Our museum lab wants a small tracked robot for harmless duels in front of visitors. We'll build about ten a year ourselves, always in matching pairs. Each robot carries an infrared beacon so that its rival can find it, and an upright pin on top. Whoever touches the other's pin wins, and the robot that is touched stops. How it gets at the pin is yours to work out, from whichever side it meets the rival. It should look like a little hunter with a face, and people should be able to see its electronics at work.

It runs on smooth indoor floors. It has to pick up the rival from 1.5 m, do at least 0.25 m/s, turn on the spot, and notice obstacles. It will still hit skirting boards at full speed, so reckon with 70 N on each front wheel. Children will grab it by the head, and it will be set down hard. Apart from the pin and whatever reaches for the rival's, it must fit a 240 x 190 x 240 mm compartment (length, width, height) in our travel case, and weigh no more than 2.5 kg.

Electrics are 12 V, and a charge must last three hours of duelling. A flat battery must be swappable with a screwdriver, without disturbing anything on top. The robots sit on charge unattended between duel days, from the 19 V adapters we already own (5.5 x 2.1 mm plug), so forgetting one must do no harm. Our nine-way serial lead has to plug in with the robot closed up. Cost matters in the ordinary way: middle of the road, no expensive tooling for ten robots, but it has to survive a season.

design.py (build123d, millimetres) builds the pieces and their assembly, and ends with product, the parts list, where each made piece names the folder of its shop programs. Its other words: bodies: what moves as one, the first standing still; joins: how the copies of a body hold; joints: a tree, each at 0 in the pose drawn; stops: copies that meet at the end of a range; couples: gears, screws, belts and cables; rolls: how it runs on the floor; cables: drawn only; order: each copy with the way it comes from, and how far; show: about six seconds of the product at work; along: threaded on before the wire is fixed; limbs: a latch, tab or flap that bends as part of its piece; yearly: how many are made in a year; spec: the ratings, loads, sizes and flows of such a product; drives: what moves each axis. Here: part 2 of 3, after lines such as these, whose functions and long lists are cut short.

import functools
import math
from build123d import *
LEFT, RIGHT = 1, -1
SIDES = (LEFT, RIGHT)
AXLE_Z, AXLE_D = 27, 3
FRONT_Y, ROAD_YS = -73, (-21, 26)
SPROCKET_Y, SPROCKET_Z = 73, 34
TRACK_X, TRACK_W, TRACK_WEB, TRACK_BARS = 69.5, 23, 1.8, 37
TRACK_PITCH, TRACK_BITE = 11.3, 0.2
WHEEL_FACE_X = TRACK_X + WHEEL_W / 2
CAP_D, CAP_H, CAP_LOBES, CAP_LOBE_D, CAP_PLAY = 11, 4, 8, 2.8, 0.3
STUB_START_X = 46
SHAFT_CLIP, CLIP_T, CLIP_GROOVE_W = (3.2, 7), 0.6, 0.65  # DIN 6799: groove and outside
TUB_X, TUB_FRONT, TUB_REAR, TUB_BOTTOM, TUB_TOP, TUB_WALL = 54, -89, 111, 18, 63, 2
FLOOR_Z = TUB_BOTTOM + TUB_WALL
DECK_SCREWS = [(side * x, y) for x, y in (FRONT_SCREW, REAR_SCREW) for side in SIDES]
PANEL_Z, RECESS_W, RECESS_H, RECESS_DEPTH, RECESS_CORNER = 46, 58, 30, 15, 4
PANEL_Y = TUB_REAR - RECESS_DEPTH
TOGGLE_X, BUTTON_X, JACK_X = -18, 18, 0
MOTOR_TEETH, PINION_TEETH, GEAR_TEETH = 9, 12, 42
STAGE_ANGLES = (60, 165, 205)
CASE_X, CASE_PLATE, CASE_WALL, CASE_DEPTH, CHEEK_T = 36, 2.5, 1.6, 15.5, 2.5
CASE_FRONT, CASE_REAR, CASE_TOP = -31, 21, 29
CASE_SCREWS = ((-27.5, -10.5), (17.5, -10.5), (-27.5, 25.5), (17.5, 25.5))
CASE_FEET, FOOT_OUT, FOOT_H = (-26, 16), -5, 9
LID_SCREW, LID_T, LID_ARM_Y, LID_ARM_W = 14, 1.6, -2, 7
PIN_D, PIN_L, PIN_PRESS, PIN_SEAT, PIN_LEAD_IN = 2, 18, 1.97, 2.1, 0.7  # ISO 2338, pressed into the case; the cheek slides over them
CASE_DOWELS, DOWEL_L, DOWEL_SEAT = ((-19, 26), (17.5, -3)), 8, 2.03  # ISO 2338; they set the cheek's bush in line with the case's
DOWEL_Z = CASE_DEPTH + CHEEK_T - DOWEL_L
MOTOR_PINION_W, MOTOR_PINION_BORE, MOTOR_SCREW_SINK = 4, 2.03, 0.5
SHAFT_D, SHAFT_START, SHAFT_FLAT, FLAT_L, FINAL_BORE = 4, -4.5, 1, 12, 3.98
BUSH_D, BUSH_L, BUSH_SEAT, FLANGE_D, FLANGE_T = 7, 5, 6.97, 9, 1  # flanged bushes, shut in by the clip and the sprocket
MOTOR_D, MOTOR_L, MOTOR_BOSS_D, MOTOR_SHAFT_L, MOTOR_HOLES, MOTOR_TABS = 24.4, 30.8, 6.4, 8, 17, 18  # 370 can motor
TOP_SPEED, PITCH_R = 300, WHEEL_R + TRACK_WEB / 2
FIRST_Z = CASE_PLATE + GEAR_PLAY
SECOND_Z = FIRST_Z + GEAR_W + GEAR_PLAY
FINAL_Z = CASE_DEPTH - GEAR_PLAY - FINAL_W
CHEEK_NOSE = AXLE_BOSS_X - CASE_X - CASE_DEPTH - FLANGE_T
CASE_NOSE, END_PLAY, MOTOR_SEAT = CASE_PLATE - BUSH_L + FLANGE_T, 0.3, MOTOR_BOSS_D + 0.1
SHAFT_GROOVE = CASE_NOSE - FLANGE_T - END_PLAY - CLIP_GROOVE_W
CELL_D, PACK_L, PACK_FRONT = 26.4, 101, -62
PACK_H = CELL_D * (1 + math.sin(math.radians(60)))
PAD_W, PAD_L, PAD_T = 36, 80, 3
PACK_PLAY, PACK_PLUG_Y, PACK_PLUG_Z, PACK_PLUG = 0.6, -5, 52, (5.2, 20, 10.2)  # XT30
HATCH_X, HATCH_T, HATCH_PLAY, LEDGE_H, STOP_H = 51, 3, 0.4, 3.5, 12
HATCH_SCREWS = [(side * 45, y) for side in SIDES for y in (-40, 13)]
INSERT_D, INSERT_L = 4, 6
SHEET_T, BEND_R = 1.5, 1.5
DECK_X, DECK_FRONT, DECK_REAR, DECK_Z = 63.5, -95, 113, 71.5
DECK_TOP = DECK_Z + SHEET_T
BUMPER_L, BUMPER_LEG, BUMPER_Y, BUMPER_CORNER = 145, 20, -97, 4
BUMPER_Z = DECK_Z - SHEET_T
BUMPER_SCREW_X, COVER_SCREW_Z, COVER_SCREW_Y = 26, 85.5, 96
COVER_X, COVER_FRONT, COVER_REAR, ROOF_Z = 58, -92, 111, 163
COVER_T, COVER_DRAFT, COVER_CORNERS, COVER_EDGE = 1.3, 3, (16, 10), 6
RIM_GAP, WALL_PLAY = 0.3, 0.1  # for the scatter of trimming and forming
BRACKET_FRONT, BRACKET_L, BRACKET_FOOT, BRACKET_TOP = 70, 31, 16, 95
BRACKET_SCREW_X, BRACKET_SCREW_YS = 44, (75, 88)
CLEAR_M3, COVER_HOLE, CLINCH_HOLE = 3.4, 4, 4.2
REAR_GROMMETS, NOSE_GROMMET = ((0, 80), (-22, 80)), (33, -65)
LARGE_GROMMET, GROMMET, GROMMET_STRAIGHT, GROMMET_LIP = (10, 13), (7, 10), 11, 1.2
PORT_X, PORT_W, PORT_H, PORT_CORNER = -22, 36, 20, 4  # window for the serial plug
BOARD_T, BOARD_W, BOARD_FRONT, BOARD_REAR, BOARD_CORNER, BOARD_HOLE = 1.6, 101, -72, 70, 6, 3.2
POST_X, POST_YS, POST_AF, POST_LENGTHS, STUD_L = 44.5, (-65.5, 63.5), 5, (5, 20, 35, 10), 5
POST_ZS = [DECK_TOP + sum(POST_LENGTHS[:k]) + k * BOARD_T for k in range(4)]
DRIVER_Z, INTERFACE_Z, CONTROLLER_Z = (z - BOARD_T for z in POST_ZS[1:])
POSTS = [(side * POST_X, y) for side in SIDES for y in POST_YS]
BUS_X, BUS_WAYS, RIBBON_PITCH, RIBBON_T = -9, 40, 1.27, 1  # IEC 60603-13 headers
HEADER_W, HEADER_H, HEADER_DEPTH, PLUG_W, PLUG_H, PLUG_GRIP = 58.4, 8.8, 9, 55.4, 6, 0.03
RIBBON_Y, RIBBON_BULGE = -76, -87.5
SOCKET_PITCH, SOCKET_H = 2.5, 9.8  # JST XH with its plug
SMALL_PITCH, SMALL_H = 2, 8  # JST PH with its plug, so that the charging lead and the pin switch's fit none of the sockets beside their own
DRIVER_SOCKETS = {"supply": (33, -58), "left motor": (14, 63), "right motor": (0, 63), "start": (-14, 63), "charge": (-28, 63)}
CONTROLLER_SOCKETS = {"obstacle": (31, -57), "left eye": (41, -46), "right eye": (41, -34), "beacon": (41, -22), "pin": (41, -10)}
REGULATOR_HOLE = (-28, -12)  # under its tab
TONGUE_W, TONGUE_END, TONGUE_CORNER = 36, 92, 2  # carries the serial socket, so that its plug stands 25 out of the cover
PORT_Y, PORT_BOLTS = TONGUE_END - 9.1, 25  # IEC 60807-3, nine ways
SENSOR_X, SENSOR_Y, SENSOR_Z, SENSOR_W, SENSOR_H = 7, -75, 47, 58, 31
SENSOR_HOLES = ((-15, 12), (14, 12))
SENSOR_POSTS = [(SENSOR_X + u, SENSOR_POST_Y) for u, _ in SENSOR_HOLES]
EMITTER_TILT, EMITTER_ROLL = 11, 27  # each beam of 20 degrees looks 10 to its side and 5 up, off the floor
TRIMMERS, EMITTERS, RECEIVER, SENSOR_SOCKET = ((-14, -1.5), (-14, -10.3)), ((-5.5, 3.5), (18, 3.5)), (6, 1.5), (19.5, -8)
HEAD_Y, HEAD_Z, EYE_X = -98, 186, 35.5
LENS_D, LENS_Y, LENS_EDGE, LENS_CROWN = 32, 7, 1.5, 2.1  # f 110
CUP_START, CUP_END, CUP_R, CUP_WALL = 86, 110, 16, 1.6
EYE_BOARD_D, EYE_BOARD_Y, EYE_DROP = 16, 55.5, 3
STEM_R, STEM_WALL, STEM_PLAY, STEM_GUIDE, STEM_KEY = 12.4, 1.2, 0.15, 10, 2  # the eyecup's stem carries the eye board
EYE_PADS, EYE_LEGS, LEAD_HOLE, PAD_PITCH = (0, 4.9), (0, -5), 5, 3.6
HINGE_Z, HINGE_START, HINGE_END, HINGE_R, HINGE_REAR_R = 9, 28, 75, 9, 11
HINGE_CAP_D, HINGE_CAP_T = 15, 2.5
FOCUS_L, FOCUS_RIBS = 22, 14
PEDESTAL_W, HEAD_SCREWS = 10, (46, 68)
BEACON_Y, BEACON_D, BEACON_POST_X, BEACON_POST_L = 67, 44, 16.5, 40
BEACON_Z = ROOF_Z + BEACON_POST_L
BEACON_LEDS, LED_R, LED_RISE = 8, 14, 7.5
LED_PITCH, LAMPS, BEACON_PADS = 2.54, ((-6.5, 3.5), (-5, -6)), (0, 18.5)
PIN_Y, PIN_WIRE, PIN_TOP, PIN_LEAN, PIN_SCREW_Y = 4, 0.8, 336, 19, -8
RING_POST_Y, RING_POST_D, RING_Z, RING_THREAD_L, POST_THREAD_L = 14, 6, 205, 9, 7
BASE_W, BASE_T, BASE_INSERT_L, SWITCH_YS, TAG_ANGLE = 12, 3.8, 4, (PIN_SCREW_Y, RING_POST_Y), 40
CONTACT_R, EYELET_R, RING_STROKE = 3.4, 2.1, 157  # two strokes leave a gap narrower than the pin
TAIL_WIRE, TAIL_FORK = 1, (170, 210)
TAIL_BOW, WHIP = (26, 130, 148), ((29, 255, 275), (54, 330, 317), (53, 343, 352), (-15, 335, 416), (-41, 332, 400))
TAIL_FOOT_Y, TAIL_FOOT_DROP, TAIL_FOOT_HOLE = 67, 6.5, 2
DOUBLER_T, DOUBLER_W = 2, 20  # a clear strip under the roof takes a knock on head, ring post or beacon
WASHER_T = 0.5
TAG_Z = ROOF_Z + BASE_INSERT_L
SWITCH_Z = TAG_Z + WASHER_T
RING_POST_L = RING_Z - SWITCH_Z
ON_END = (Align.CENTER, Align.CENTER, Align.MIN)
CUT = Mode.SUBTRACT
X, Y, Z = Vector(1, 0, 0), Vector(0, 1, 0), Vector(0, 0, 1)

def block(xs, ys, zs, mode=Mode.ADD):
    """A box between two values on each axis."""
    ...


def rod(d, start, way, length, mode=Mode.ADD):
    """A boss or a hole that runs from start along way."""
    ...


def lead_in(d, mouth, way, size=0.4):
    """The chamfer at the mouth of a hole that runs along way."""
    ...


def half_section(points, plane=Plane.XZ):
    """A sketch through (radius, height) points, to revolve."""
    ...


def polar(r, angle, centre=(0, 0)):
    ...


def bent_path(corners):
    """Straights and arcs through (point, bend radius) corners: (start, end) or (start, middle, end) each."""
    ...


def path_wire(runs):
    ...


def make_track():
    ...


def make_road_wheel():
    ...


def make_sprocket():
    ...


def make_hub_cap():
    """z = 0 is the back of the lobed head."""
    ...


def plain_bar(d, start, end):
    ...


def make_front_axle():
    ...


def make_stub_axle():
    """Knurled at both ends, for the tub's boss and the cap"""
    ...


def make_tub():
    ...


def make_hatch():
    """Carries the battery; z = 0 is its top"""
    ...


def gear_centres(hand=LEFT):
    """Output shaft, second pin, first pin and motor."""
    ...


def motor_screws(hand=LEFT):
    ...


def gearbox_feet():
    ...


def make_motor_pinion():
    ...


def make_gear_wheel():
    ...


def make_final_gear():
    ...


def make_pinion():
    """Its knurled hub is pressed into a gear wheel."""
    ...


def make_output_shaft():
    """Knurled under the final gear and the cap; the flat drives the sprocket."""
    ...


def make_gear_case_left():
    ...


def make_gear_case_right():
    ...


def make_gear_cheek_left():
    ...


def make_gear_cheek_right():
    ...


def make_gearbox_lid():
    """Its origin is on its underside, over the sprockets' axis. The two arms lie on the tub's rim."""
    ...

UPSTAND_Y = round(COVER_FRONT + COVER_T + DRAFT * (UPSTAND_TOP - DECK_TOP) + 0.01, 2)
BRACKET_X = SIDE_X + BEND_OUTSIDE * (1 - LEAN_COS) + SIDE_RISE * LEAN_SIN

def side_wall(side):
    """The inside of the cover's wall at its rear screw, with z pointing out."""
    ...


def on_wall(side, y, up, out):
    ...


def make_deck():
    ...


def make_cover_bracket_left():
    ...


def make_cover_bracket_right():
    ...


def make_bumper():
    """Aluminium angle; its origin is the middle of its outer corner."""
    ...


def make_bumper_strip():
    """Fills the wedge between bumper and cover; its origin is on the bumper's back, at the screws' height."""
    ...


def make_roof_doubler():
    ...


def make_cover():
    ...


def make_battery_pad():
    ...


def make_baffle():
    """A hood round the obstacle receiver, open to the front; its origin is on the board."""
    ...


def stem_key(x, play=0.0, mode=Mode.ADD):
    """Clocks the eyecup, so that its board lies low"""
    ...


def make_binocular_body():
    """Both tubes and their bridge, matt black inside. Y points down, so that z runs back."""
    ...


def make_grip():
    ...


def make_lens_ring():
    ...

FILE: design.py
def make_eyecup():
    """Closed and painted against the robot's own beacon; the eye board is glued into the end of its stem."""
    start, end, r, t = CUP_START, CUP_END, CUP_R, CUP_WALL
    nose, bore, seat = EYE_BOARD_Y, STEM_R - STEM_WALL, (0, EYE_DROP, EYE_BOARD_Y)
    with BuildPart() as cup:
        revolve(half_section([
            (0, nose), (STEM_R - 0.3, nose), (STEM_R, nose + 0.3), (STEM_R, start), (r, start), (r, start + 5), (r - 1, start + 5.5), (r - 1, start + 7),
            (r, start + 7.5), (r + 0.3, end - 3), (r - 1.5, end), (LEAD_HOLE / 2, end), (LEAD_HOLE / 2, end - t), (r - 2 * t, end - t),
            (r - 2 * t, start + 2 * t), (bore, start + t), (bore, nose + BOARD_T + t), (0, nose + BOARD_T + t)]), Axis.Z)
        stem_key(0)
        rod(EYE_BOARD_D + 2 * STEM_PLAY, seat, Z, BOARD_T, CUT)
        rod(EYE_BOARD_D - 2, seat, Z, BOARD_T + t, CUT)
        with Locations((0, 0, end - 7)):
            with PolarLocations(r + 2.6, 10):
                Cylinder(3.2, 7, align=ON_END, mode=CUT)
    return cup.part


def make_hinge_cap():
    with BuildPart() as cap:
        rod(HINGE_CAP_D, (0, 0, 0), -Z, HINGE_CAP_T + 1)
        fillet(cap.edges().sort_by(Axis.Z)[0], 1)
        rod(2.4, (0, 0, 0), -Z, HINGE_CAP_T, CUT)
        rod(4.6, (0, 0, -1.4), -Z, HINGE_CAP_T, CUT)
    return cap.part


def make_focus_wheel():
    """Locked by its screw, since the receivers are fixed."""
    r = HINGE_REAR_R
    with BuildPart() as wheel:
        revolve(half_section([(1.6, 0), (r - 0.5, 0), (r + 0.3, 3), (r + 0.3, 13), (r - 3.5, FOCUS_L), (4, FOCUS_L), (4, 3), (1.6, 3)]), Axis.Z)
        with PolarLocations(r + 0.9, FOCUS_RIBS):
            Cylinder(1.6, FOCUS_L, align=ON_END, mode=CUT)
    return wheel.part


# ---------------------------------------------------------------- pin switch and tail

def hook(centre, out, across):
    """Corners of a U-shaped eye round a screw; the wire leaves it along out, on the side across."""
    centre, r = Vector(centre), EYELET_R
    return [(centre - across * r + out * 2, 0), (centre - across * r - out * r, r), (centre + across * r - out * r, r)]


def pin_corners():
    """Its origin is on its solder tag, on the axis of its screw."""
    z, foot = PIN_WIRE / 2, Vector(0, PIN_Y - PIN_SCREW_Y, 0)
    knee, top = RING_POST_L + 6, PIN_TOP - SWITCH_Z
    return [*hook((0, 0, z), Y, X), (Vector(EYELET_R, 2, z), 3), (foot + Z * z, 2), (foot + Z * knee, 20),
            (foot + Vector(0, -(top - knee) * math.tan(math.radians(PIN_LEAN)), top), 0)]


def contact_runs():
    """An eye for the post's screw, a short neck and the ring round the pin, bent in two strokes; its origin is on the screw's axis."""
    ring = (0, PIN_Y - RING_POST_Y)
    lean = math.degrees(math.asin((CONTACT_R + EYELET_R) / -ring[1]))
    arc = lambda centre, r, a, b: tuple(Vector(*polar(r, angle, centre)) for angle in (a, (a + b) / 2, b))
    eye, halves = arc((0, 0), EYELET_R, 180 - lean, -lean), [arc(ring, CONTACT_R, a - lean, a + RING_STROKE - lean) for a in (180, 180 + RING_STROKE)]
    return [(eye[0] + Vector(*polar(2, -90 - lean)), eye[0]), eye, (eye[-1], halves[0][0]), *halves]


TAIL_OUT = COVER_T + WALL_PLAY + WASHER_T + TAIL_WIRE / 2


def tail_corners(hand):
    """Its foot hooks into the cover, so that it can't turn about the screw. The right wire runs on as the whip, and the left one is its stay."""
    wall = lambda y, up, out=TAIL_OUT: on_wall(hand, y, up, out)
    apart, r, turn = X * hand * TAIL_WIRE / 2, EYELET_R, (TAIL_FOOT_DROP - EYELET_R) / 2
    front, back, low = COVER_SCREW_Y - r, COVER_SCREW_Y + 6, -TAIL_FOOT_DROP
    fork = Vector(0, *TAIL_FORK)
    leg = [(wall(TAIL_FOOT_Y, low, -1.5), 0), (wall(TAIL_FOOT_Y, low), 2), (wall(back, low), turn), (wall(back, -r), turn), (wall(front, -r), r), (wall(front, r), r),
           (wall(back + 1, r), 4), (wall(COVER_REAR - 1, r + 8, TAIL_OUT - 0.6), 6), (Vector(hand * TAIL_BOW[0], *TAIL_BOW[1:]), 100), (fork + apart, 60)]
    if hand == LEFT:
        return leg + [(Vector(WHIP[0]) + (fork - Vector(WHIP[0])) / 8 + apart, 0)]
    return leg + [(Vector(point) + apart, bend) for point, bend in zip(WHIP, (100, 40, 30, 25, 0))]


def bent_wire(runs, d):
    path = path_wire(runs)
    with BuildPart() as wire:
        with BuildSketch(Plane(path @ 0, z_dir=path % 0)):
            Circle(d / 2)
        sweep(path=path)
    return wire.part


def make_target_pin():
    return bent_wire(bent_path(pin_corners()), PIN_WIRE)


def make_contact_ring():
    return bent_wire(contact_runs(), PIN_WIRE)


def make_tail():
    return bent_wire(bent_path(tail_corners(RIGHT)), TAIL_WIRE)


def make_tail_stay():
    return bent_wire(bent_path(tail_corners(LEFT)), TAIL_WIRE)


def make_ring_post():
    with BuildPart() as post:
        add(plain_bar(RING_POST_D, 0, RING_POST_L))
        for z, way in ((0, Z), (RING_POST_L, -Z)):
            rod(2.5, (0, 0, z), way, RING_THREAD_L + 2, CUT)
            rod(3, (0, 0, z), way, RING_THREAD_L, CUT)
    return post.part


def make_switch_base():
    """Keeps pin and ring in line; z = 0 is the roof"""
    with BuildPart() as base:
        with BuildSketch():
            with Locations((0, sum(SWITCH_YS) / 2)):
                SlotCenterToCenter(SWITCH_YS[1] - SWITCH_YS[0], BASE_W, rotation=90)
        extrude(amount=BASE_T)
        chamfer(base.edges().group_by(Axis.Z)[-1], 0.5)
        for y in SWITCH_YS:
            rod(INSERT_D, (0, y, 0), Z, BASE_T, CUT)
            lead_in(INSERT_D, (0, y, BASE_T), -Z, 0.3)
    return base.part


# ---------------------------------------------------------------- circuit boards

def stack_board(*more_holes, tongue=False):
    with BuildPart() as board:
        with BuildSketch() as plan:
            with Locations((0, (BOARD_FRONT + BOARD_REAR) / 2)):
                RectangleRounded(BOARD_W, BOARD_REAR - BOARD_FRONT, BOARD_CORNER)
            if tongue:
                with Locations((PORT_X, TONGUE_END)):
                    Rectangle(TONGUE_W, TONGUE_END - BOARD_REAR, align=(Align.CENTER, Align.MAX))
                fillet([v for v in plan.vertices() if v.Y > 0 and abs(v.X - PORT_X) < TONGUE_W / 2 + 1], TONGUE_CORNER)
            with Locations(*POSTS, *more_holes):
                Circle(BOARD_HOLE / 2, mode=CUT)
        extrude(amount=BOARD_T)
    return board.part


def make_driver_board():
    return stack_board(REGULATOR_HOLE)


def make_interface_board():
    return stack_board(*((PORT_X + side * PORT_BOLTS / 2, PORT_Y) for side in SIDES), tongue=True)


def make_controller_board():
    return stack_board()


def make_obstacle_board():
    with BuildPart() as board:
        with BuildSketch():
            RectangleRounded(SENSOR_W, SENSOR_H, 1)
            with Locations(*SENSOR_HOLES):
                Circle(1.2, mode=CUT)
        extrude(amount=BOARD_T)
    return board.part


def make_beacon_board():
    with BuildPart() as board:
        with BuildSketch():
            Circle(BEACON_D / 2)
            with Locations(*((side * BEACON_POST_X, 0) for side in SIDES)):
                Circle(BOARD_HOLE / 2, mode=CUT)
        extrude(amount=BOARD_T)
    return board.part


def make_eye_board():
    with BuildPart() as board:
        rod(EYE_BOARD_D, (0, 0, 0), Z, BOARD_T)
    return board.part


# ---------------------------------------------------------------- bought parts

PAN_HEADS = {2.2: (4.2, 1.8), 2.9: (5.5, 2.4), 3: (5.6, 2.4)}  # ISO 7045 and ISO 7049
M3_LENGTHS = (5, 6, 8, 10, 12, 16)
TOGGLE_LUGS, LUG_X, LUG_DEPTH, TAG_L, PANEL_NUT_H = 4.6, 2.5, 16, 9, 2


def make_screw(d, length):
    head, high = PAN_HEADS[d]
    point = [(d / 2, 0.35 - length), (d / 2 - 0.35, -length)] if d == 3 else [(d / 2, 0.8 * d - length), (0.1 * d, -length)]
    with BuildPart() as screw:
        revolve(half_section([(0, high), (0.3 * head, high), (0.44 * head, 0.78 * high), (head / 2, 0.45 * high), (head / 2, 0),
                              (d / 2, 0), *point, (0, -length)]), Axis.Z)
        with Locations((0, 0, high)):
            Box(0.5 * head, 0.12 * head, high, mode=CUT)
            Box(0.12 * head, 0.5 * head, high, mode=CUT)
    return screw.part


def make_sleeve(bore, d, length):
    with BuildPart() as sleeve:
        rod(d, (0, 0, 0), Z, length)
        rod(bore, (0, 0, 0), Z, length, CUT)
    return sleeve.part


def make_bush():
    """z = 0 is the back of its flange."""
    with BuildPart() as bush:
        rod(FLANGE_D, (0, 0, 0), Z, FLANGE_T)
        rod(BUSH_D, (0, 0, 0), -Z, BUSH_L - FLANGE_T)
        rod(SHAFT_D + 0.04, (0, 0, FLANGE_T), -Z, BUSH_L, CUT)
    return bush.part


def make_insert(length):
    with BuildPart() as insert:
        rod(INSERT_D, (0, 0, 0), -Z, length)
        rod(3, (0, 0, 0), -Z, length, CUT)
    return insert.part


def hexagon(across, z0, z1):
    with BuildSketch(Plane.XY.offset(z0), mode=Mode.PRIVATE) as outline:
        RegularPolygon(across / 2, 6, major_radius=False)
    extrude(outline.sketch, z1 - z0)


def make_nut(d=3, across=5.5, high=2.4):
    with BuildPart() as nut:
        hexagon(across, 0, high)
        rod(d, (0, 0, 0), Z, high, CUT)
    return nut.part


def make_lock_nut():
    with BuildPart() as nut:
        add(make_nut())
        revolve(half_section([(1.5, 2.4), (2.6, 2.4), (2.2, 4), (1.5, 4)]), Axis.Z)
    return nut.part


def make_clinch_nut():
    with BuildPart() as nut:
        revolve(half_section([(1.5, -0.9), (CLINCH_HOLE / 2, -0.9), (CLINCH_HOLE / 2, 0), (3.15, 0), (3.15, 1.5), (1.5, 1.5)]), Axis.Z)
    return nut.part


def make_clip(groove, outside):
    with BuildPart() as clip:
        add(make_sleeve(groove, outside, CLIP_T))
        block((0, outside), (-0.42 * groove, 0.42 * groove), (0, CLIP_T), CUT)
    return clip.part


def post_depth(length):
    return min(length - 1, POST_THREAD_L)


def make_post(length, stud=True):
    with BuildPart() as post:
        hexagon(POST_AF, 0, length)
        rod(3, (0, 0, 0), Z, post_depth(length), CUT)
        if stud:
            rod(3, (0, 0, length), Z, STUD_L)
        else:
            rod(3, (0, 0, length), -Z, post_depth(length), CUT)
    return post.part


def make_dowel(length):
    with BuildPart() as pin:
        rod(PIN_D, (0, 0, 0), Z, length)
        chamfer(pin.edges().filter_by(GeomType.CIRCLE), 0.2)
    return pin.part


def make_motor():
    with BuildPart() as motor:
        rod(MOTOR_D, (0, 0, 0), -Z, MOTOR_L)
        fillet(motor.edges().filter_by(GeomType.CIRCLE), 0.8)
        rod(MOTOR_BOSS_D, (0, 0, -MOTOR_L - 1.5), Z, MOTOR_L + 3.2)
        rod(PIN_D + 0.06, (0, 0, 2), -Z, MOTOR_L + 1, CUT)
        for side in SIDES:
            rod(3, (0, side * MOTOR_HOLES / 2, 0), -Z, 3.5, CUT)
            block((side * MOTOR_TABS / 2 - 0.2, side * MOTOR_TABS / 2 + 0.2), (-1, 1), (-MOTOR_L - 3, -MOTOR_L))
    return motor.part


def make_motor_rotor():
    with BuildPart() as rotor:
        add(plain_bar(PIN_D, 1.2 - MOTOR_L, MOTOR_SHAFT_L))
    return rotor.part


def make_battery():
    """Cells in shrink sleeve; its origin is under the middle of its front."""
    r = CELL_D / 2
    with BuildPart() as pack:
        with BuildSketch(Plane.XZ):
            Polygon((-CELL_D, r), (CELL_D, r), (r, PACK_H - r), (-r, PACK_H - r), align=None)
            offset(amount=r)
        extrude(amount=-PACK_L)
        fillet(pack.faces().filter_by(Axis.Y).edges(), 1.5)
    return pack.part


def make_battery_plug():
    with BuildPart() as plug:
        Box(*PACK_PLUG)
        chamfer(plug.edges().filter_by(Axis.Y).group_by(Axis.Z)[-1], 1.2)
    return plug.part


def make_toggle():
    """As with the button and the socket, z = 0 is the wall's outside."""
    with BuildPart() as toggle:
        block((-6.5, 6.5), (-4, 4), (-12, -TUB_WALL))
        rod(6, (0, 0, -TUB_WALL), Z, 7)
        rod(2.9, (0, 0, 4), Vector(0.15, 0, 1), 10.5)
        for x in (-TOGGLE_LUGS, 0, TOGGLE_LUGS):
            block((x - 0.4, x + 0.4), (-1, 1), (-LUG_DEPTH, -12))
    return toggle.part


def make_button():
    with BuildPart() as button:
        rod(9.5, (0, 0, -12), Z, 12 - TUB_WALL)
        rod(7, (0, 0, -TUB_WALL), Z, 6)
        rod(4, (0, 0, 4), Z, 4)
        for side in SIDES:
            block((side * LUG_X - 0.2, side * LUG_X + 0.2), (-1, 1), (-LUG_DEPTH, -12))
    return button.part


def make_jack():
    with BuildPart() as jack:
        revolve(half_section([(0, -12), (3.25, -12), (3.25, -8), (4, -8), (4, 0), (5, 0), (5, 2), (2.8, 2), (2.8, -7), (1, -7), (1, 1), (0, 1)]), Axis.Z)
        block((-1, 1), (LUG_X - 0.2, LUG_X + 0.2), (-LUG_DEPTH, -12))  # the break contact's lug
        for side in SIDES:
            block((side * LUG_X - 0.2, side * LUG_X + 0.2), (-1, 1), (-LUG_DEPTH, -12))
    return jack.part


def make_solder_tag():
    with BuildPart() as tag:
        rod(6, (0, 0, 0), Z, WASHER_T)
        block((0, TAG_L), (-1.5, 1.5), (0, WASHER_T))
        rod(3.2, (0, 0, 0), Z, WASHER_T, CUT)
    return tag.part


def make_grommet(size, straight=0):
    """Round, or oval with straight sides along y; z = 0 is the deck's underside."""
    (bore, hole), lip = size, GROMMET_LIP
    layers = ((hole + 2 * lip, -lip, lip, Mode.ADD), (hole, 0, SHEET_T, Mode.ADD), (hole + 2 * lip, SHEET_T, lip, Mode.ADD), (bore, -lip, SHEET_T + 2 * lip, CUT))
    with BuildPart() as grommet:
        for d, z, high, mode in layers:
            with BuildSketch(Plane.XY.offset(z)):
                SlotCenterToCenter(straight, d, rotation=90) if straight else Circle(d / 2)
            extrude(amount=high, mode=mode)
    return grommet.part


def make_lens():
    r = LENS_D / 2
    with BuildPart() as lens:
        with BuildSketch(Plane.XZ):
            with BuildLine():
                Polyline((0, -LENS_CROWN), (0, LENS_EDGE), (r, LENS_EDGE), (r, 0), (r - 1, 0))
                TangentArc((0, -LENS_CROWN), (r - 1, 0), tangent=(1, 0))
            make_face()
        revolve(axis=Axis.Z)
    return lens.part


def make_header():
    """Shrouded right-angle header; its origin is on the board, under the middle of its mouth."""
    with BuildPart() as header:
        block((-HEADER_W / 2, HEADER_W / 2), (0, HEADER_DEPTH), (0, HEADER_H))
        block((-PLUG_W / 2, PLUG_W / 2), (0, 6), ((HEADER_H - PLUG_H + PLUG_GRIP) / 2, (HEADER_H + PLUG_H - PLUG_GRIP) / 2), CUT)
        block((-2.2, 2.2), (0, 6), (HEADER_H / 2, HEADER_H), CUT)
    return header.part


def make_ribbon_plug():
    """Its origin is its header's."""
    y, low, high = RIBBON_Y - BOARD_FRONT, (HEADER_H - PLUG_H) / 2, (HEADER_H + PLUG_H) / 2
    wide = BUS_WAYS * RIBBON_PITCH / 2
    with BuildPart() as plug:
        block((-PLUG_W / 2, PLUG_W / 2), (y - 2.5, 6), (low, high))
        block((-1.9, 1.9), (0, 6), (high, high + 1))
        block((-wide, wide), (y - RIBBON_T / 2, y + RIBBON_T / 2), (low, high), CUT)
    return plug.part


def make_ribbon():
    """Down from the controller's plug, out in a fold, and through the other two plugs."""
    top, middle, bottom = (z + BOARD_T + HEADER_H / 2 for z in (CONTROLLER_Z, INTERFACE_Z, DRIVER_Z))
    back = RIBBON_Y - 4.6
    side_view = [(RIBBON_Y, top + 3, 0), (RIBBON_Y, top - 8, 8), (RIBBON_BULGE, middle + 8, 8), (RIBBON_BULGE, middle - 4, 3.4), (back, middle - 4, 3.4),
                 (back, middle + 7, 2.2), (RIBBON_Y, middle + 7, 2.2), (RIBBON_Y, bottom - 3, 0)]
    path = path_wire(bent_path([((0, y, z), r) for y, z, r in side_view]))
    wide, t = BUS_WAYS * RIBBON_PITCH / 2, RIBBON_T / 2
    with BuildPart() as ribbon:
        with BuildSketch(Plane(path @ 0, x_dir=X)):
            ridges = [point for k in range(BUS_WAYS) for point in ((k * RIBBON_PITCH - wide, 0.07 - t), ((k + 0.5) * RIBBON_PITCH - wide, -t))]
            Polygon(*ridges, (wide, 0.07 - t), (wide, t), (-wide, t), align=None)
        sweep(path=path)
    return ribbon.part


def make_socket(ways):
    """A keyed socket with its plug in it; its origin is on the board, in the middle of its pins."""
    half = SOCKET_PITCH * (ways - 1) / 2
    with BuildPart() as socket:
        block((-half - 2.4, half + 2.4), (-2.9, 2.9), (0, 7))
        block((-half - 1.6, half + 1.6), (-2, 2), (7, SOCKET_H))
        for side in SIDES:
            block((side * half - 0.4, side * half + 0.4), (2, 2.9), (7, 8))
    return socket.part


def make_small_socket():
    """A keyed two-way JST PH socket with its plug in it; its origin is on the board, in the middle of its pins."""
    half = SMALL_PITCH / 2
    with BuildPart() as socket:
        block((-half - 1.95, half + 1.95), (-2.8, 1.7), (0, 6))
        block((-half - 1.9, half + 1.9), (-2.3, 1.2), (6, SMALL_H))
        block((-0.5, 0.5), (1.2, 1.7), (6, 7))
    return socket.part


def make_serial_socket():
    """Its origin is on the board's edge."""
    with BuildPart() as socket:
        block((-15.4, 15.4), (-3, 0.4), (0, 12.5))
        block((-15.4, 15.4), (-12.2, 0), (0, 2.5))
        block((-9, 9), (-12.2, 0), (0, 10))
        with BuildSketch(Plane.XZ.offset(-0.4)) as shell:
            with Locations((0, 6.3)):
                Trapezoid(16.9, 7.9, 80, rotation=180)
            fillet(shell.vertices(), 2.2)
        extrude(amount=-6.2)
        for side in SIDES:
            rod(5, (side * PORT_BOLTS / 2, 0.4, 6.3), Y, 4.8)
    return socket.part


def lamp_body(d, length, place):
    with BuildPart(mode=Mode.PRIVATE) as body:
        rod(d, (0, 0, 0), Z, length)
        fillet(body.edges().sort_by(Axis.Z)[-1], d / 2 - 0.3)
        rod(d + 0.8, (0, 0, 0), Z, 1)
    return place * body.part


def make_beacon_diode():
    """Its legs are bent, so that it looks along +X."""
    with BuildPart() as diode:
        add(lamp_body(5, 8.6, Pos(2, 0, LED_RISE) * Rot(Y=90)))
        for side in SIDES:
            y = side * LED_PITCH / 2
            block((-0.25, 0.25), (y - 0.25, y + 0.25), (0, LED_RISE + 0.25))
            block((0, 2), (y - 0.25, y + 0.25), (LED_RISE - 0.25, LED_RISE + 0.25))
            with Locations((0, y)):  # solder
                Cone(0.9, 0.4, 0.7, align=ON_END)
    return diode.part


def make_lamp(rise):
    with BuildPart() as lamp:
        add(lamp_body(3, 5.2, Pos(Z=rise)))
        for side in SIDES:
            block((side * LED_PITCH / 2 - 0.25, side * LED_PITCH / 2 + 0.25), (-0.25, 0.25), (0, rise))
    return lamp.part


def make_emitter():
    """An infrared diode in a black sleeve, whose slanted foot leans it toward +X."""
    lean = Rot(Y=EMITTER_TILT)
    way = lean.z_axis.direction
    with BuildPart() as emitter:
        rod(6.4, -way, way, 11)
        rod(5, way * 6, way, 4, CUT)
        add(lamp_body(4.8, 8.6, lean))
        split(bisect_by=Plane.XY)
    return emitter.part


def make_trimmer():
    with BuildPart() as trimmer:
        block((-3.4, 3.4), (-3.4, 3.4), (0, 4.2))
        rod(4.4, (0, 0, 4.2), Z, 0.8)
        block((-1.6, 1.6), (-0.3, 0.3), (4.2, 5), CUT)
        block((-0.3, 0.3), (-1.6, 1.6), (4.2, 5), CUT)
    return trimmer.part


def make_receiver():
    """Lies on its back, with its lens over the origin."""
    with BuildPart() as receiver:
        block((-3, 3), (-3.4, 3.4), (0, 3))
        rod(4, (0, 0, 3), Z, 2)
        fillet(receiver.edges().sort_by(Axis.Z)[-1], 1.7)
        for k in (-1, 0, 1):
            block((k * LED_PITCH - 0.25, k * LED_PITCH + 0.25), (EYE_LEGS[1], -3.4), (0, 0.5))
    return receiver.part


# ---------------------------------------------------------------- assembly

def at(point, way=Z, across=None):
    return Location(Plane(point, x_dir=across, z_dir=way))


def outward(side, x, y, z):
    """A place on one side, with z pointing out and Y up."""
    return at((side * x, y, z), X * side, Y * side)


def in_gearbox(side, k, z, spin=0):
    return outward(side, CASE_X, SPROCKET_Y, SPROCKET_Z) * Pos(*gear_centres(side)[k], z) * Rot(Z=spin)


def mesh(side, stage):
    """The angle from a stage's wheel to its pinion."""
    return STAGE_ANGLES[stage] if side == LEFT else 180 - STAGE_ANGLES[stage]


def facing(side, stage, teeth):
    """Turns a pinion so that a gap faces its wheel's tooth."""
    return mesh(side, stage) + 180 + 180 / teeth


ROAD_WHEELS = [(side, y) for side in SIDES for y in (FRONT_Y, *ROAD_YS)]
STACK_ZS = (DRIVER_Z, INTERFACE_Z, CONTROLLER_Z)
HEAD = at((0, HEAD_Y, HEAD_Z), Y, X)
SENSOR = at((SENSOR_X, SENSOR_Y, SENSOR_Z), -Y, X)
EYES = [at((side * EYE_X, HEAD_Y + EYE_BOARD_Y + BOARD_T, HEAD_Z - EYE_DROP), -Y, X) for side in SIDES]
TAGS = [Pos(0, y, TAG_Z) * Rot(Z=side * TAG_ANGLE) for side, y in zip(SIDES, SWITCH_YS)]
BEACON = Pos(0, BEACON_Y, BEACON_Z)
LED_ANGLES = [360 * (k + 0.5) / BEACON_LEDS for k in range(BEACON_LEDS)]
LID_Z = SPROCKET_Z + CASE_TOP
CEILING = ROOF_Z - COVER_T
DOUBLER_Z = CEILING - DOUBLER_T
PACK_PLUG_X = PACK_PLUG[0] / 2 - TUB_X + TUB_WALL

if __name__ == "__main__":
    track, wheel, sprocket, cap, stub = make_track(), make_road_wheel(), make_sprocket(), make_hub_cap(), make_stub_axle()
    motor, rotor, motor_pinion, gear, pinion = make_motor(), make_motor_rotor(), make_motor_pinion(), make_gear_wheel(), make_pinion()
    final_gear, shaft, gear_pin, bush = make_final_gear(), make_output_shaft(), make_dowel(PIN_L), make_bush()
    grip, ring, cup, lens, eye_board = make_grip(), make_lens_ring(), make_eyecup(), make_lens(), make_eye_board()
    m3x5, m3x6, m3x8, m3x10, m3x12, m3x16 = (make_screw(3, length) for length in M3_LENGTHS)
    small_screw, cheek_screw, tapping_screw, head_screw = make_screw(2.2, 6.5), make_screw(2.2, 9.5), make_screw(2.9, 9.5), make_screw(2.9, 13)
    nut, clinch_nut, washer, insert = make_lock_nut(), make_clinch_nut(), make_sleeve(3.2, 7, WASHER_T), make_insert(INSERT_L)
    shaft_clip, dowel, base_insert, large_grommet = make_clip(*SHAFT_CLIP), make_dowel(DOWEL_L), make_insert(BASE_INSERT_L), make_grommet(LARGE_GROMMET)
    posts, beacon_post = [make_post(length) for length in POST_LENGTHS], make_post(BEACON_POST_L, stud=False)
    header, ribbon_plug, sockets, small_socket = make_header(), make_ribbon_plug(), {ways: make_socket(ways) for ways in (2, 3, 5)}, make_small_socket()
    trimmer, emitter, receiver, diode, tag = make_trimmer(), make_emitter(), make_receiver(), make_beacon_diode(), make_solder_tag()
    bracket_bolts = [(side * BRACKET_SCREW_X, y) for side in SIDES for y in BRACKET_SCREW_YS]
    tail_washers = (TAIL_OUT - TAIL_WIRE / 2 - WASHER_T, TAIL_OUT + TAIL_WIRE / 2)
    assembly = Compound(children=[
        Pos() * make_tub(),  # Tub-1
        *[at((side * TRACK_X, 0, 0), X, Y) * track for side in SIDES],  # Track
        *[outward(side, WHEEL_FACE_X, SPROCKET_Y, SPROCKET_Z) * sprocket for side in SIDES],  # Sprocket
        *[outward(side, WHEEL_FACE_X, y, AXLE_Z) * wheel for side, y in ROAD_WHEELS],  # Road wheel
        *[outward(side, WHEEL_FACE_X + CAP_PLAY, y, AXLE_Z) * cap for side, y in ROAD_WHEELS],  # Hub cap
        *[outward(side, WHEEL_FACE_X + CAP_PLAY, SPROCKET_Y, SPROCKET_Z) * cap for side in SIDES],  # Hub cap
        at((0, FRONT_Y, AXLE_Z), X) * make_front_axle(),  # Front axle-1
        *[outward(side, STUB_START_X, y, AXLE_Z) * stub for side in SIDES for y in ROAD_YS],  # Stub axle
        in_gearbox(LEFT, 0, 0) * make_gear_case_left(),  # Gear case left-1
        in_gearbox(RIGHT, 0, 0) * make_gear_case_right(),  # Gear case right-1
        in_gearbox(LEFT, 0, CASE_DEPTH) * make_gear_cheek_left(),  # Gear cheek left-1
        in_gearbox(RIGHT, 0, CASE_DEPTH) * make_gear_cheek_right(),  # Gear cheek right-1
        *[in_gearbox(side, 3, 0, mesh(side, 2)) * motor for side in SIDES],  # Motor
        *[in_gearbox(side, 3, 0) * rotor for side in SIDES],  # Motor rotor
        *[in_gearbox(side, 3, FIRST_Z - 0.5, facing(side, 2, MOTOR_TEETH)) * motor_pinion for side in SIDES],  # Motor pinion
        *[in_gearbox(side, k, z, mesh(side, k)) * gear for side in SIDES for k, z in ((2, FIRST_Z), (1, SECOND_Z))],  # Gear wheel
        *[in_gearbox(side, k, z, facing(side, k - 1, PINION_TEETH)) * pinion for side in SIDES for k, z in ((2, FIRST_Z), (1, SECOND_Z))],  # Pinion
        *[in_gearbox(side, 0, FINAL_Z, mesh(side, 0)) * final_gear for side in SIDES],  # Final gear
        *[in_gearbox(side, 0, 0) * shaft for side in SIDES],  # Output shaft
        *[in_gearbox(side, k, 0) * gear_pin for side in SIDES for k in (2, 1)],  # Gear pin
        *[in_gearbox(side, 0, DOWEL_Z) * Pos(side * u, v) * dowel for side in SIDES for u, v in CASE_DOWELS],  # Dowel
        *[in_gearbox(side, 0, z) * Rot(X=flip) * bush for side in SIDES for z, flip in ((CASE_NOSE, 180), (CASE_DEPTH + CHEEK_NOSE, 0))],  # Bush
        *[in_gearbox(side, 0, SHAFT_GROOVE + 0.025, -90) * shaft_clip for side in SIDES],  # Shaft clip
        *[in_gearbox(side, 0, CASE_PLATE - MOTOR_SCREW_SINK) * Pos(u, v) * m3x5 for side in SIDES for u, v in motor_screws(side)],  # Screw M3x5
        *[in_gearbox(side, 0, CASE_DEPTH + CHEEK_T) * Pos(side * u, v) * cheek_screw for side in SIDES for u, v in CASE_SCREWS],  # Cheek screw
        *[at((x, y, TUB_BOTTOM), -Z) * tapping_screw for x, y in gearbox_feet()],  # Tapping screw
        Pos(0, SPROCKET_Y, LID_Z) * make_gearbox_lid(),  # Gearbox lid-1
        *[Pos(side * (CASE_X + FOOT_OUT), SPROCKET_Y + LID_SCREW, LID_Z + LID_T) * small_screw for side in SIDES],  # Small screw
        Pos(0, PACK_FRONT, FLOOR_Z) * make_battery(),  # Battery-1
        Pos(PACK_PLUG_X, PACK_PLUG_Y, PACK_PLUG_Z) * make_battery_plug(),  # Battery plug-1
        Pos(0, 0, FLOOR_Z) * make_hatch(),  # Hatch-1
        *[at((x, y, FLOOR_Z), -Z) * insert for x, y in HATCH_SCREWS],  # Insert
        *[at((x, y, FLOOR_Z - HATCH_T), -Z) * m3x8 for x, y in HATCH_SCREWS],  # Screw M3x8
        Pos(0, PACK_FRONT + PACK_L / 2, DECK_Z - PAD_T) * make_battery_pad(),  # Battery pad-1
        at((TOGGLE_X, PANEL_Y, PANEL_Z), Y, Z) * make_toggle(),  # Power switch-1
        at((BUTTON_X, PANEL_Y, PANEL_Z), Y, X) * make_button(),  # Start button-1
        at((JACK_X, PANEL_Y, PANEL_Z), Y, X) * make_jack(),  # Charge socket-1
        at((TOGGLE_X, PANEL_Y, PANEL_Z), Y, X) * make_nut(6, 8, PANEL_NUT_H),  # Switch nut-1
        at((BUTTON_X, PANEL_Y, PANEL_Z), Y, X) * make_nut(7, 10, PANEL_NUT_H),  # Button nut-1

        at((JACK_X, PANEL_Y - TUB_WALL, PANEL_Z), -Y, X) * make_nut(8, 10, PANEL_NUT_H),  # Socket nut-1
        SENSOR * make_obstacle_board(),  # Obstacle board-1
        *[SENSOR * Pos(u, v, BOARD_T) * small_screw for u, v in SENSOR_HOLES],  # Small screw
        Pos(0, 0, DECK_Z) * make_deck(),  # Deck-1
        *[Pos(x, y, DECK_TOP) * tapping_screw for x, y in DECK_SCREWS + SENSOR_POSTS],  # Tapping screw
        *[Pos(x, y, DECK_Z) * large_grommet for x, y in REAR_GROMMETS],  # Large grommet
        Pos(*NOSE_GROMMET, DECK_Z) * make_grommet(GROMMET, GROMMET_STRAIGHT),  # Grommet-1
        Pos(BRACKET_X, BRACKET_FRONT, DECK_TOP) * make_cover_bracket_left(),  # Cover bracket left-1
        Pos(-BRACKET_X, BRACKET_FRONT, DECK_TOP) * make_cover_bracket_right(),  # Cover bracket right-1
        *[Pos(x, y, DECK_TOP + SHEET_T) * m3x8 for x, y in bracket_bolts],  # Screw M3x8
        *[at((x, y, DECK_Z), -Z) * nut for x, y in bracket_bolts],  # Nut
        *[at((side * BUMPER_SCREW_X, UPSTAND_Y + SHEET_T, COVER_SCREW_Z), Y) * clinch_nut for side in SIDES],  # Clinch nut
        *[Location(side_wall(side)) * Pos(Z=-SHEET_T) * Rot(X=180) * clinch_nut for side in SIDES],  # Clinch nut
        *[at((x, y, DECK_Z), -Z) * m3x5 for x, y in POSTS],  # Screw M3x5
        *[Pos(x, y, POST_ZS[0]) * posts[0] for x, y in POSTS],  # Foot post
        *[Pos(x, y, POST_ZS[1]) * posts[1] for x, y in POSTS],  # Lower post
        *[Pos(x, y, POST_ZS[2]) * posts[2] for x, y in POSTS],  # Upper post
        *[Pos(x, y, POST_ZS[3]) * posts[3] for x, y in POSTS],  # Top post
        Pos(0, 0, DRIVER_Z) * make_driver_board(),  # Driver board-1
        Pos(0, 0, INTERFACE_Z) * make_interface_board(),  # Interface board-1
        Pos(0, 0, CONTROLLER_Z) * make_controller_board(),  # Controller board-1
        *[Pos(BUS_X, BOARD_FRONT, z + BOARD_T) * header for z in STACK_ZS],  # Bus header
        *[Pos(BUS_X, BOARD_FRONT, z + BOARD_T) * ribbon_plug for z in STACK_ZS],  # Ribbon plug
        Pos(BUS_X, 0, 0) * make_ribbon(),  # Ribbon-1
        Pos(PORT_X, TONGUE_END, INTERFACE_Z + BOARD_T) * make_serial_socket(),  # Serial socket-1
        *[Pos(*DRIVER_SOCKETS[name], DRIVER_Z + BOARD_T) * sockets[2] for name in ("supply", "left motor", "right motor", "start")],  # Two-way plug
        Pos(*CONTROLLER_SOCKETS["beacon"], CONTROLLER_Z + BOARD_T) * sockets[2],  # Two-way plug-5
        Pos(*CONTROLLER_SOCKETS["pin"], CONTROLLER_Z + BOARD_T) * small_socket,  # Small plug-1
        Pos(*DRIVER_SOCKETS["charge"], DRIVER_Z + BOARD_T) * small_socket,  # Small plug-2
        *[Pos(*CONTROLLER_SOCKETS[name], CONTROLLER_Z + BOARD_T) * sockets[3] for name in ("left eye", "right eye")],  # Three-way plug
        Pos(*CONTROLLER_SOCKETS["obstacle"], CONTROLLER_Z + BOARD_T) * sockets[5],  # Five-way plug-1
        SENSOR * Pos(*SENSOR_SOCKET, BOARD_T) * sockets[5],  # Five-way plug-2
        SENSOR * Pos(*TRIMMERS[0], BOARD_T) * trimmer,  # Trimmer-1
        SENSOR * Pos(*TRIMMERS[1], BOARD_T) * trimmer,  # Near trimmer-1
        *[SENSOR * Pos(u, v, BOARD_T) * Rot(Z=roll) * emitter for (u, v), roll in zip(EMITTERS, (180 - EMITTER_ROLL, EMITTER_ROLL))],  # Emitter
        SENSOR * Pos(*RECEIVER, BOARD_T) * receiver,  # Obstacle receiver-1
        SENSOR * Pos(*RECEIVER, BOARD_T) * make_baffle(),  # Baffle-1
        *[eye * Pos(Z=BOARD_T) * receiver for eye in EYES],  # Eye receiver
        *[BEACON * Rot(Z=angle) * Pos(LED_R, 0, BOARD_T) * diode for angle in LED_ANGLES],  # Beacon diode
        BEACON * Pos(*LAMPS[0], BOARD_T) * make_lamp(6),  # Red lamp-1
        BEACON * Pos(*LAMPS[1], BOARD_T) * make_lamp(1),  # Green lamp-1
        Pos(0, 0, DECK_TOP) * make_cover(),  # Cover-1
        Pos(0, 0, DOUBLER_Z) * make_roof_doubler(),  # Roof doubler-1
        Pos(0, BUMPER_Y, BUMPER_Z) * make_bumper(),  # Bumper-1
        Pos(0, BUMPER_Y + SHEET_T, COVER_SCREW_Z) * make_bumper_strip(),  # Bumper strip-1
        *[at((side * BUMPER_SCREW_X, BUMPER_Y, COVER_SCREW_Z), -Y) * m3x12 for side in SIDES],  # Screw M3x12
        HEAD * make_binocular_body(),  # Binocular body-1
        *[HEAD * Pos(side * EYE_X, 0) * Rot(Z=90 - 90 * side) * grip for side in SIDES],  # Grip
        *[HEAD * Pos(side * EYE_X, 0) * ring for side in SIDES],  # Lens ring
        *[HEAD * Pos(side * EYE_X, 0, LENS_Y) * lens for side in SIDES],  # Lens
        *[HEAD * Pos(side * EYE_X, 0) * cup for side in SIDES],  # Eyecup
        *[eye * eye_board for eye in EYES],  # Eye board
        HEAD * Pos(0, -HINGE_Z, HINGE_START) * make_hinge_cap(),  # Hinge cap-1
        at((0, HEAD_Y + HINGE_START - 1.4, HEAD_Z + HINGE_Z), -Y) * small_screw,  # Small screw
        HEAD * Pos(0, -HINGE_Z, HINGE_END) * make_focus_wheel(),  # Focus wheel-1
        at((0, HEAD_Y + HINGE_END + 3, HEAD_Z + HINGE_Z), Y) * tapping_screw,  # Tapping screw
        *[at((0, HEAD_Y + y, DOUBLER_Z), -Z) * head_screw for y in HEAD_SCREWS],  # Head screw
        *[Pos(side * BEACON_POST_X, BEACON_Y, ROOF_Z) * beacon_post for side in SIDES],  # Beacon post
        *[at((side * BEACON_POST_X, BEACON_Y, DOUBLER_Z), -Z) * washer for side in SIDES],  # Washer
        *[at((side * BEACON_POST_X, BEACON_Y, DOUBLER_Z - WASHER_T), -Z) * m3x10 for side in SIDES],  # Screw M3x10
        BEACON * make_beacon_board(),  # Beacon board-1
        *[BEACON * Pos(side * BEACON_POST_X, 0, BOARD_T) * m3x6 for side in SIDES],  # Screw M3x6
        Pos(0, 0, ROOF_Z) * make_switch_base(),  # Switch base-1
        *[Pos(0, y, TAG_Z) * base_insert for y in SWITCH_YS],  # Short insert
        *[at((0, y, DOUBLER_Z), -Z) * washer for y in SWITCH_YS],  # Washer
        *[at((0, y, DOUBLER_Z - WASHER_T), -Z) * m3x16 for y in SWITCH_YS],  # Screw M3x16
        *[place * tag for place in TAGS],  # Solder tag
        Pos(0, PIN_SCREW_Y, SWITCH_Z) * make_target_pin(),  # Target pin-1
        Pos(0, PIN_SCREW_Y, SWITCH_Z + PIN_WIRE) * washer,  # Washer
        Pos(0, PIN_SCREW_Y, SWITCH_Z + PIN_WIRE + WASHER_T) * nut,  # Nut
        Pos(0, RING_POST_Y, SWITCH_Z) * make_ring_post(),  # Ring post-1
        Pos(0, RING_POST_Y, RING_Z + PIN_WIRE / 2) * make_contact_ring(),  # Contact ring-1
        Pos(0, RING_POST_Y, RING_Z + PIN_WIRE) * washer,  # Washer
        Pos(0, RING_POST_Y, RING_Z + PIN_WIRE + WASHER_T) * m3x6,  # Screw M3x6
        Pos() * make_tail(),  # Tail-1
        Pos() * make_tail_stay(),  # Tail stay-1
        *[Location(side_wall(side)) * Pos(Z=out) * washer for side in SIDES for out in tail_washers],  # Washer
        *[Location(side_wall(side)) * Pos(Z=tail_washers[1] + WASHER_T) * m3x8 for side in SIDES],  # Screw M3x8
    ])


# ---------------------------------------------------------------- product

def made(name, material, finish, **more):
    return {name: {"folder": name.lower().replace(" ", "_"), "material": material, "finish": finish, **more}}


def bought(name, what, **more):
    return {name: {"bought": what, **more}}


def m3(start, end, male=False):
    return {"male": male, "d": 3, "pitch": 0.5, "from": start, "to": end}


def fine(d, pitch, start, end, male=False):
    return {"male": male, "d": d, "pitch": pitch, "from": [0, 0, start], "to": [0, 0, end]}


def spacer(name, length, stud=True, spare=False):
    top = m3([0, 0, length], [0, 0, length + STUD_L], True) if stud else m3([0, 0, length], [0, 0, length - post_depth(length)])
    return bought(name, f"brass hexagon spacer M3 x {length}, {'male-female' if stud else 'female-female'}", material="brass C360", finish="brass",
                  threads=[m3([0, 0, 0], [0, 0, post_depth(length)])] + [top] * (not spare))


def copies(name, *numbers):
    return [f"{name}-{n}" for n in numbers]


def put(names, way=None, travel=30, **more):
    return {"put": [names] if isinstance(names, str) else names, **({"from": list(way), "travel": travel} if way else {}), **more}


BLACK, PINK, STEEL, LAMINATE = "#17181a plastic", "#d8356f plastic", "free-cutting steel 11SMnPb30", "#b9b062 plastic"
MOTOR, RIBBON = "370 brushed DC motor 12 V, 7200 rpm at 3.5 mN m, 0.4 A, stall 1.1 A", "40-way ribbon cable with three IDC sockets"
INFRARED = "infrared LED 5 mm 940 nm"

pieces = {
    **made("Tub", "PA12", BLACK), **made("Sprocket", "PA12", BLACK), **made("Road wheel", "PA12", BLACK),
    **made("Hub cap", "PA12", "#ee2b2b plastic"), **made("Front axle", "steel C45", "nickel"), **made("Stub axle", STEEL, "nickel"),
    **made("Gear case left", "PA12", PINK), **made("Gear case right", "PA12", PINK), **made("Gear cheek left", "PA12", PINK),
    **made("Gear cheek right", "PA12", PINK), **made("Gearbox lid", "PA12", PINK), **made("Hatch", "PA12", BLACK),
    **made("Motor pinion", "brass C360", "brass"), **made("Pinion", "brass C360", "brass"), **made("Gear wheel", "acetal (POM)", "#e6c229 plastic"),
    **made("Final gear", STEEL, "steel"), **made("Output shaft", STEEL, "steel"),
    **made("Deck", "aluminium 5052-H32", "aluminium"), **made("Cover bracket left", "aluminium 5052-H32", "aluminium"),
    **made("Cover bracket right", "aluminium 5052-H32", "aluminium"), **made("Bumper", "aluminium 6063-T6", "#e8e5dc paint"),
    **made("Bumper strip", "PA12", "white plastic"), **made("Cover", "PETG", "clear"), **made("Roof doubler", "PET", "clear"),
    **made("Battery pad", "foam", "black rubber"),
    **made("Binocular body", "PA12", "#c4c4ca paint", inside="black paint"), **made("Switch base", "PA12", BLACK),
    **made("Grip", "PA12", BLACK, flexible=True), **made("Lens ring", "PA12", BLACK),
    **made("Eyecup", "PA12", "#17181a paint"), **made("Hinge cap", "PA12", "#c4c4ca paint"), **made("Focus wheel", "PA12", BLACK),
    **made("Target pin", "stainless spring steel 301", "stainless steel"), **made("Contact ring", "phosphor bronze", "bronze"),
    **made("Ring post", STEEL, "blackened steel", threads=[m3([0, 0, 0], [0, 0, RING_THREAD_L]), m3([0, 0, RING_POST_L], [0, 0, RING_POST_L - RING_THREAD_L])]),
    **made("Tail", "spring steel", "blackened steel", flexible=True), **made("Tail stay", "spring steel", "blackened steel", flexible=True),
    **made("Driver board", "FR4", LAMINATE), **made("Interface board", "FR4", LAMINATE), **made("Controller board", "FR4", LAMINATE),
    **made("Obstacle board", "FR4", "#b0705c plastic"), **made("Beacon board", "FR4", LAMINATE), **made("Eye board", "FR4", LAMINATE),
    **bought("Track", f"toy tank's rubber track belt, {TRACK_W} wide, {TRACK_BARS} pitches of {TRACK_PITCH}, 70 Shore A", material="rubber NR", finish="black rubber"),
    **bought("Motor", MOTOR, finish="zinc steel", grams=50, threads=[m3([0, side * MOTOR_HOLES / 2, 0], [0, side * MOTOR_HOLES / 2, -3.5]) for side in SIDES]),
    **bought("Motor rotor", MOTOR, finish="steel", grams=1),
    **bought("Battery", "NiMH battery pack 12 V 4 Ah, 10 C cells, with resettable fuse and leads", finish="#77797a plastic", grams=830),
    **bought("Battery plug", "XT30 plug and socket, 15 A", finish="#e6c229 plastic", grams=2),
    **bought("Bush", "flanged sintered bronze bush 4 x 7 x 5, flange 9 x 1", material="sintered bronze", finish="bronze"), **bought("Gear pin", f"ISO2338 2x{PIN_L}"),
    **bought("Dowel", f"ISO2338 2x{DOWEL_L}"), **bought("Shaft clip", "DIN6799 3.2"), **bought("Insert", "INSERT M3x6"), **bought("Short insert", "INSERT M3x4"),
    **bought("Charge socket", "panel DC socket 5.5 x 2.1 with break contact and solder lugs, 24 V 3 A", finish="nickel", grams=3, threads=[fine(8, 1, 0, -8, True)]),
    **bought("Power switch", "miniature changeover toggle switch 28 V 5 A", finish="nickel", grams=5, threads=[fine(6, 0.75, -TUB_WALL, 5, True)]),
    **bought("Start button", "miniature push button 28 V 1 A", finish="#c0281e plastic", grams=3, threads=[fine(7, 0.75, -TUB_WALL, 4, True)]),
    **bought("Switch nut", "panel nut M6 x 0.75", finish="nickel", threads=[fine(6, 0.75, 0, PANEL_NUT_H)]),
    **bought("Button nut", "panel nut M7 x 0.75", finish="nickel", threads=[fine(7, 0.75, 0, PANEL_NUT_H)]),
    **bought("Socket nut", "panel nut M8 x 1", finish="nickel", threads=[fine(8, 1, 0, PANEL_NUT_H)]),
    **bought("Large grommet", "rubber grommet 10 x 13", material="rubber", finish="black rubber"),
    **bought("Grommet", "oval rubber grommet, bore 18 x 7, hole 21 x 10", material="rubber", finish="black rubber"),
    **bought("Lens", "plano-convex acrylic lens 32 mm, f 110, infrared-pass", material="acrylic", finish="#2a2526 plastic"),
    **spacer("Foot post", POST_LENGTHS[0]), **spacer("Lower post", POST_LENGTHS[1]), **spacer("Upper post", POST_LENGTHS[2]),
    **spacer("Top post", POST_LENGTHS[3], spare=True), **spacer("Beacon post", BEACON_POST_L, stud=False),
    **bought("Bus header", "shrouded right-angle header 2 x 20, 2.54 mm", finish="#26282b plastic", grams=6),
    **bought("Ribbon plug", RIBBON, finish="#26282b plastic", grams=4), **bought("Ribbon", RIBBON, finish="#ece8df plastic", grams=8, flexible=True),
    **{name: {"bought": what, "finish": "zinc steel"} for name, what in (
        *((f"Screw M3x{length}", f"ISO7045 M3x{length}") for length in M3_LENGTHS), ("Small screw", "TAPPING 2.2x6.5"), ("Cheek screw", "TAPPING 2.2x9.5"),
        ("Tapping screw", "TAPPING 2.9x9.5"), ("Head screw", "TAPPING 2.9x13"), ("Nut", "ISO10511 M3"), ("Clinch nut", "CLINCH M3"), ("Washer", "ISO7089 M3"))},
    **{f"{word}-way plug": {"bought": f"JST XH socket and plug, {ways} ways, 3 A", "finish": "white plastic", "grams": 0.3 * ways}
       for word, ways in (("Two", 2), ("Three", 3), ("Five", 5))},
    **bought("Small plug", "JST PH socket and plug, 2 ways, 2 A", finish="white plastic", grams=0.3),
    **bought("Trimmer", "trimmer 3362U 1 kilohm", finish="#2f7fd0 plastic"), **bought("Near trimmer", "trimmer 3362U 10 kilohm", finish="#2f7fd0 plastic"),
    **bought("Emitter", f"{INFRARED}, 1.2 V 0.08 W, sleeved, 20 degree beam of 5 mW/sr at 20 mA", finish=BLACK),
    **bought("Obstacle receiver", "infrared receiver TSOP34836, 36 kHz, 5 V", finish=BLACK), **made("Baffle", "PA12", "#d9d6cc paint"),
    **bought("Eye receiver", "infrared receiver TSOP34838, 38 kHz, 5 V", finish=BLACK),
    **bought("Beacon diode", f"{INFRARED}, 1.35 V 0.14 W, 50 degree beam", finish="#35456e plastic"),
    **bought("Red lamp", "red LED 3 mm", finish="#b3202a plastic"), **bought("Green lamp", "green LED 3 mm", finish="#62c45a plastic"),
    **bought("Serial socket", "D-sub socket, 9 ways, right-angle", finish="#2f5fb0 plastic", grams=8),
    **bought("Solder tag", "solder tag M3", material="brass C260", finish="tin"),
}

bodies, joints, couples, joins, drives, chassis_steps = {"frame": ["Tub-1"]}, [], [], [], [], []
for n, (side, word) in enumerate(((LEFT, "left"), (RIGHT, "right")), 1):
    out, inward, first, second = X * side, X * -side, 2 * n - 1, 2 * n
    case, cheek, drive = f"Gear case {word}-1", f"Gear cheek {word}-1", f"{word} track"
    train = [(drive, [f"Sprocket-{n}", f"Output shaft-{n}", f"Final gear-{n}", f"Hub cap-{6 + n}"]),
             (f"{word} second gear", [f"Gear wheel-{second}", f"Pinion-{second}"]), (f"{word} first gear", [f"Gear wheel-{first}", f"Pinion-{first}"]),
             (f"{word} motor", [f"Motor rotor-{n}", f"Motor pinion-{n}"])]
    for k, (name, members) in enumerate(train):
        bodies[name] = members
        joints.append({"name": name, "type": "hinge", "on": "frame", "moves": name, "at": list(in_gearbox(side, k, FIRST_Z).position), "axis": [1, 0, 0]})
    meshes = ((f"Pinion-{second}", f"Final gear-{n}", PINION_TEETH), (f"Pinion-{first}", f"Gear wheel-{second}", PINION_TEETH),
              (f"Motor pinion-{n}", f"Gear wheel-{first}", MOTOR_TEETH))
    couples += [{"follows": train[k + 1][0], "drive": train[k][0], "ratio": -GEAR_TEETH / teeth, "between": [small, large]}
                for k, (small, large, teeth) in enumerate(meshes)]
    for k, (place, y) in enumerate(zip(("front", "middle", "rear"), (FRONT_Y, *ROAD_YS)), 3 * n - 2):
        name = f"{word} {place} wheel"
        bodies[name] = [f"Road wheel-{k}"]
        joints.append({"name": name, "type": "hinge", "on": "frame", "moves": name, "at": [side * TRACK_X, y, AXLE_Z], "axis": [1, 0, 0]})
        couples.append({"follows": name, "drive": drive, "between": [f"Road wheel-{k}", f"Sprocket-{n}"], "belt": f"Track-{n}"})
    # Through 57.2 : 1 and three stages of 0.9, the motor's 3.5 mN m give 0.146 N m, and 0.37 at the driver's limit of 0.94 A.
    # Running asks 0.04 N m and spinning 0.1; the track slips at 0.17. A resettable fuse of 0.4 A cuts a stalled motor off within half a minute.
    # The controller ramps the speed at 1.5 m/s2; at 3.8 the robot would rock back onto its raised sprockets.
    drives.append({"joint": drive, "by": [f"Motor-{n}", f"Motor rotor-{n}"], "rated": 0.14, "peak": 0.37, "speed": round(math.degrees(TOP_SPEED / PITCH_R))})
    joins += [[a, b, "press"] for a, b in (
        (f"Final gear-{n}", f"Output shaft-{n}"), (f"Hub cap-{6 + n}", f"Output shaft-{n}"),
        (f"Bush-{first}", case), (f"Bush-{second}", cheek), (f"Hub cap-{3 * n - 2}", "Front axle-1"),
        *(pair for k in (first, second) for pair in ((f"Gear wheel-{k}", f"Pinion-{k}"), (f"Stub axle-{k}", "Tub-1"),
                                                     (f"Gear pin-{k}", case), (f"Dowel-{k}", case),
                                                     (f"Hub cap-{k + n}", f"Stub axle-{k}"))))]
    joins += [[f"Motor pinion-{n}", f"Motor rotor-{n}", "glue"]]  # retaining compound, loaded to 0.4 MPa
    joins += [[f"Clinch nut-{n}", "Deck-1", "press"], [f"Clinch nut-{n + 2}", f"Cover bracket {word}-1", "press"]]
    joins += [[f"{name}-{n}", "Binocular body-1", "glue"] for name in ("Grip", "Lens ring", "Eyecup")] + [[f"Eye board-{n}", f"Eyecup-{n}", "glue"]]
    chassis_steps += [
        {"group": f"{word} motor", "steps": [put([f"Motor-{n}", f"Motor rotor-{n}"]), put(f"Motor pinion-{n}", out)]},
        *({"group": f"gear {k}", "steps": [put(f"Gear wheel-{k}"), put(f"Pinion-{k}", out)]} for k in (first, second)),
        {"group": f"{word} shaft", "steps": [put(f"Output shaft-{n}"), put(f"Final gear-{n}", inward)]},
        {"group": f"{word} cheek", "steps": [put(cheek), put(f"Bush-{second}", out)]},
        {"group": f"{word} gearbox", "steps": [
            put(case), put(f"Bush-{first}", inward), put(copies("Gear pin", first, second), out), put(copies("Dowel", first, second), out),
            put(f"@{word} motor", inward), put(copies("Screw M3x5", first, second), out),
            put(f"@gear {first}", out), put(f"@gear {second}", out), put(f"@{word} shaft", out), put(f"Shaft clip-{n}", Z, 40), put(f"@{word} cheek", out, 45),
            put(copies("Cheek screw", *range(4 * n - 3, 4 * n + 1)), out)]},
        put(f"@{word} gearbox", Z, 60), put(copies("Tapping screw", first, second), -Z), put(copies("Stub axle", first, second), out),
        put([f"Sprocket-{n}", *copies("Road wheel", *range(3 * n - 2, 3 * n + 1))], out), put(copies("Hub cap", *range(3 * n - 2, 3 * n + 1), 6 + n), out),
        put(f"Track-{n}", out),
    ]
joins += [["Battery pad-1", "Deck-1", "glue"], ["Battery plug-1", "Tub-1", "glue"], ["Baffle-1", "Obstacle board-1", "glue"], ["Tail stay-1", "Tail-1", "solder"]]
joins += [[f"Ribbon plug-{n}", f"Bus header-{n}", "press"] for n in (1, 2, 3)]  # held by the friction of their contacts
joins += [[f"Insert-{n}", "Tub-1", "press"] for n in (1, 2, 3, 4)]  # knurled, and melted in
joins += [[f"Short insert-{n}", "Switch base-1", "press"] for n in (1, 2)]  # knurled, and melted in
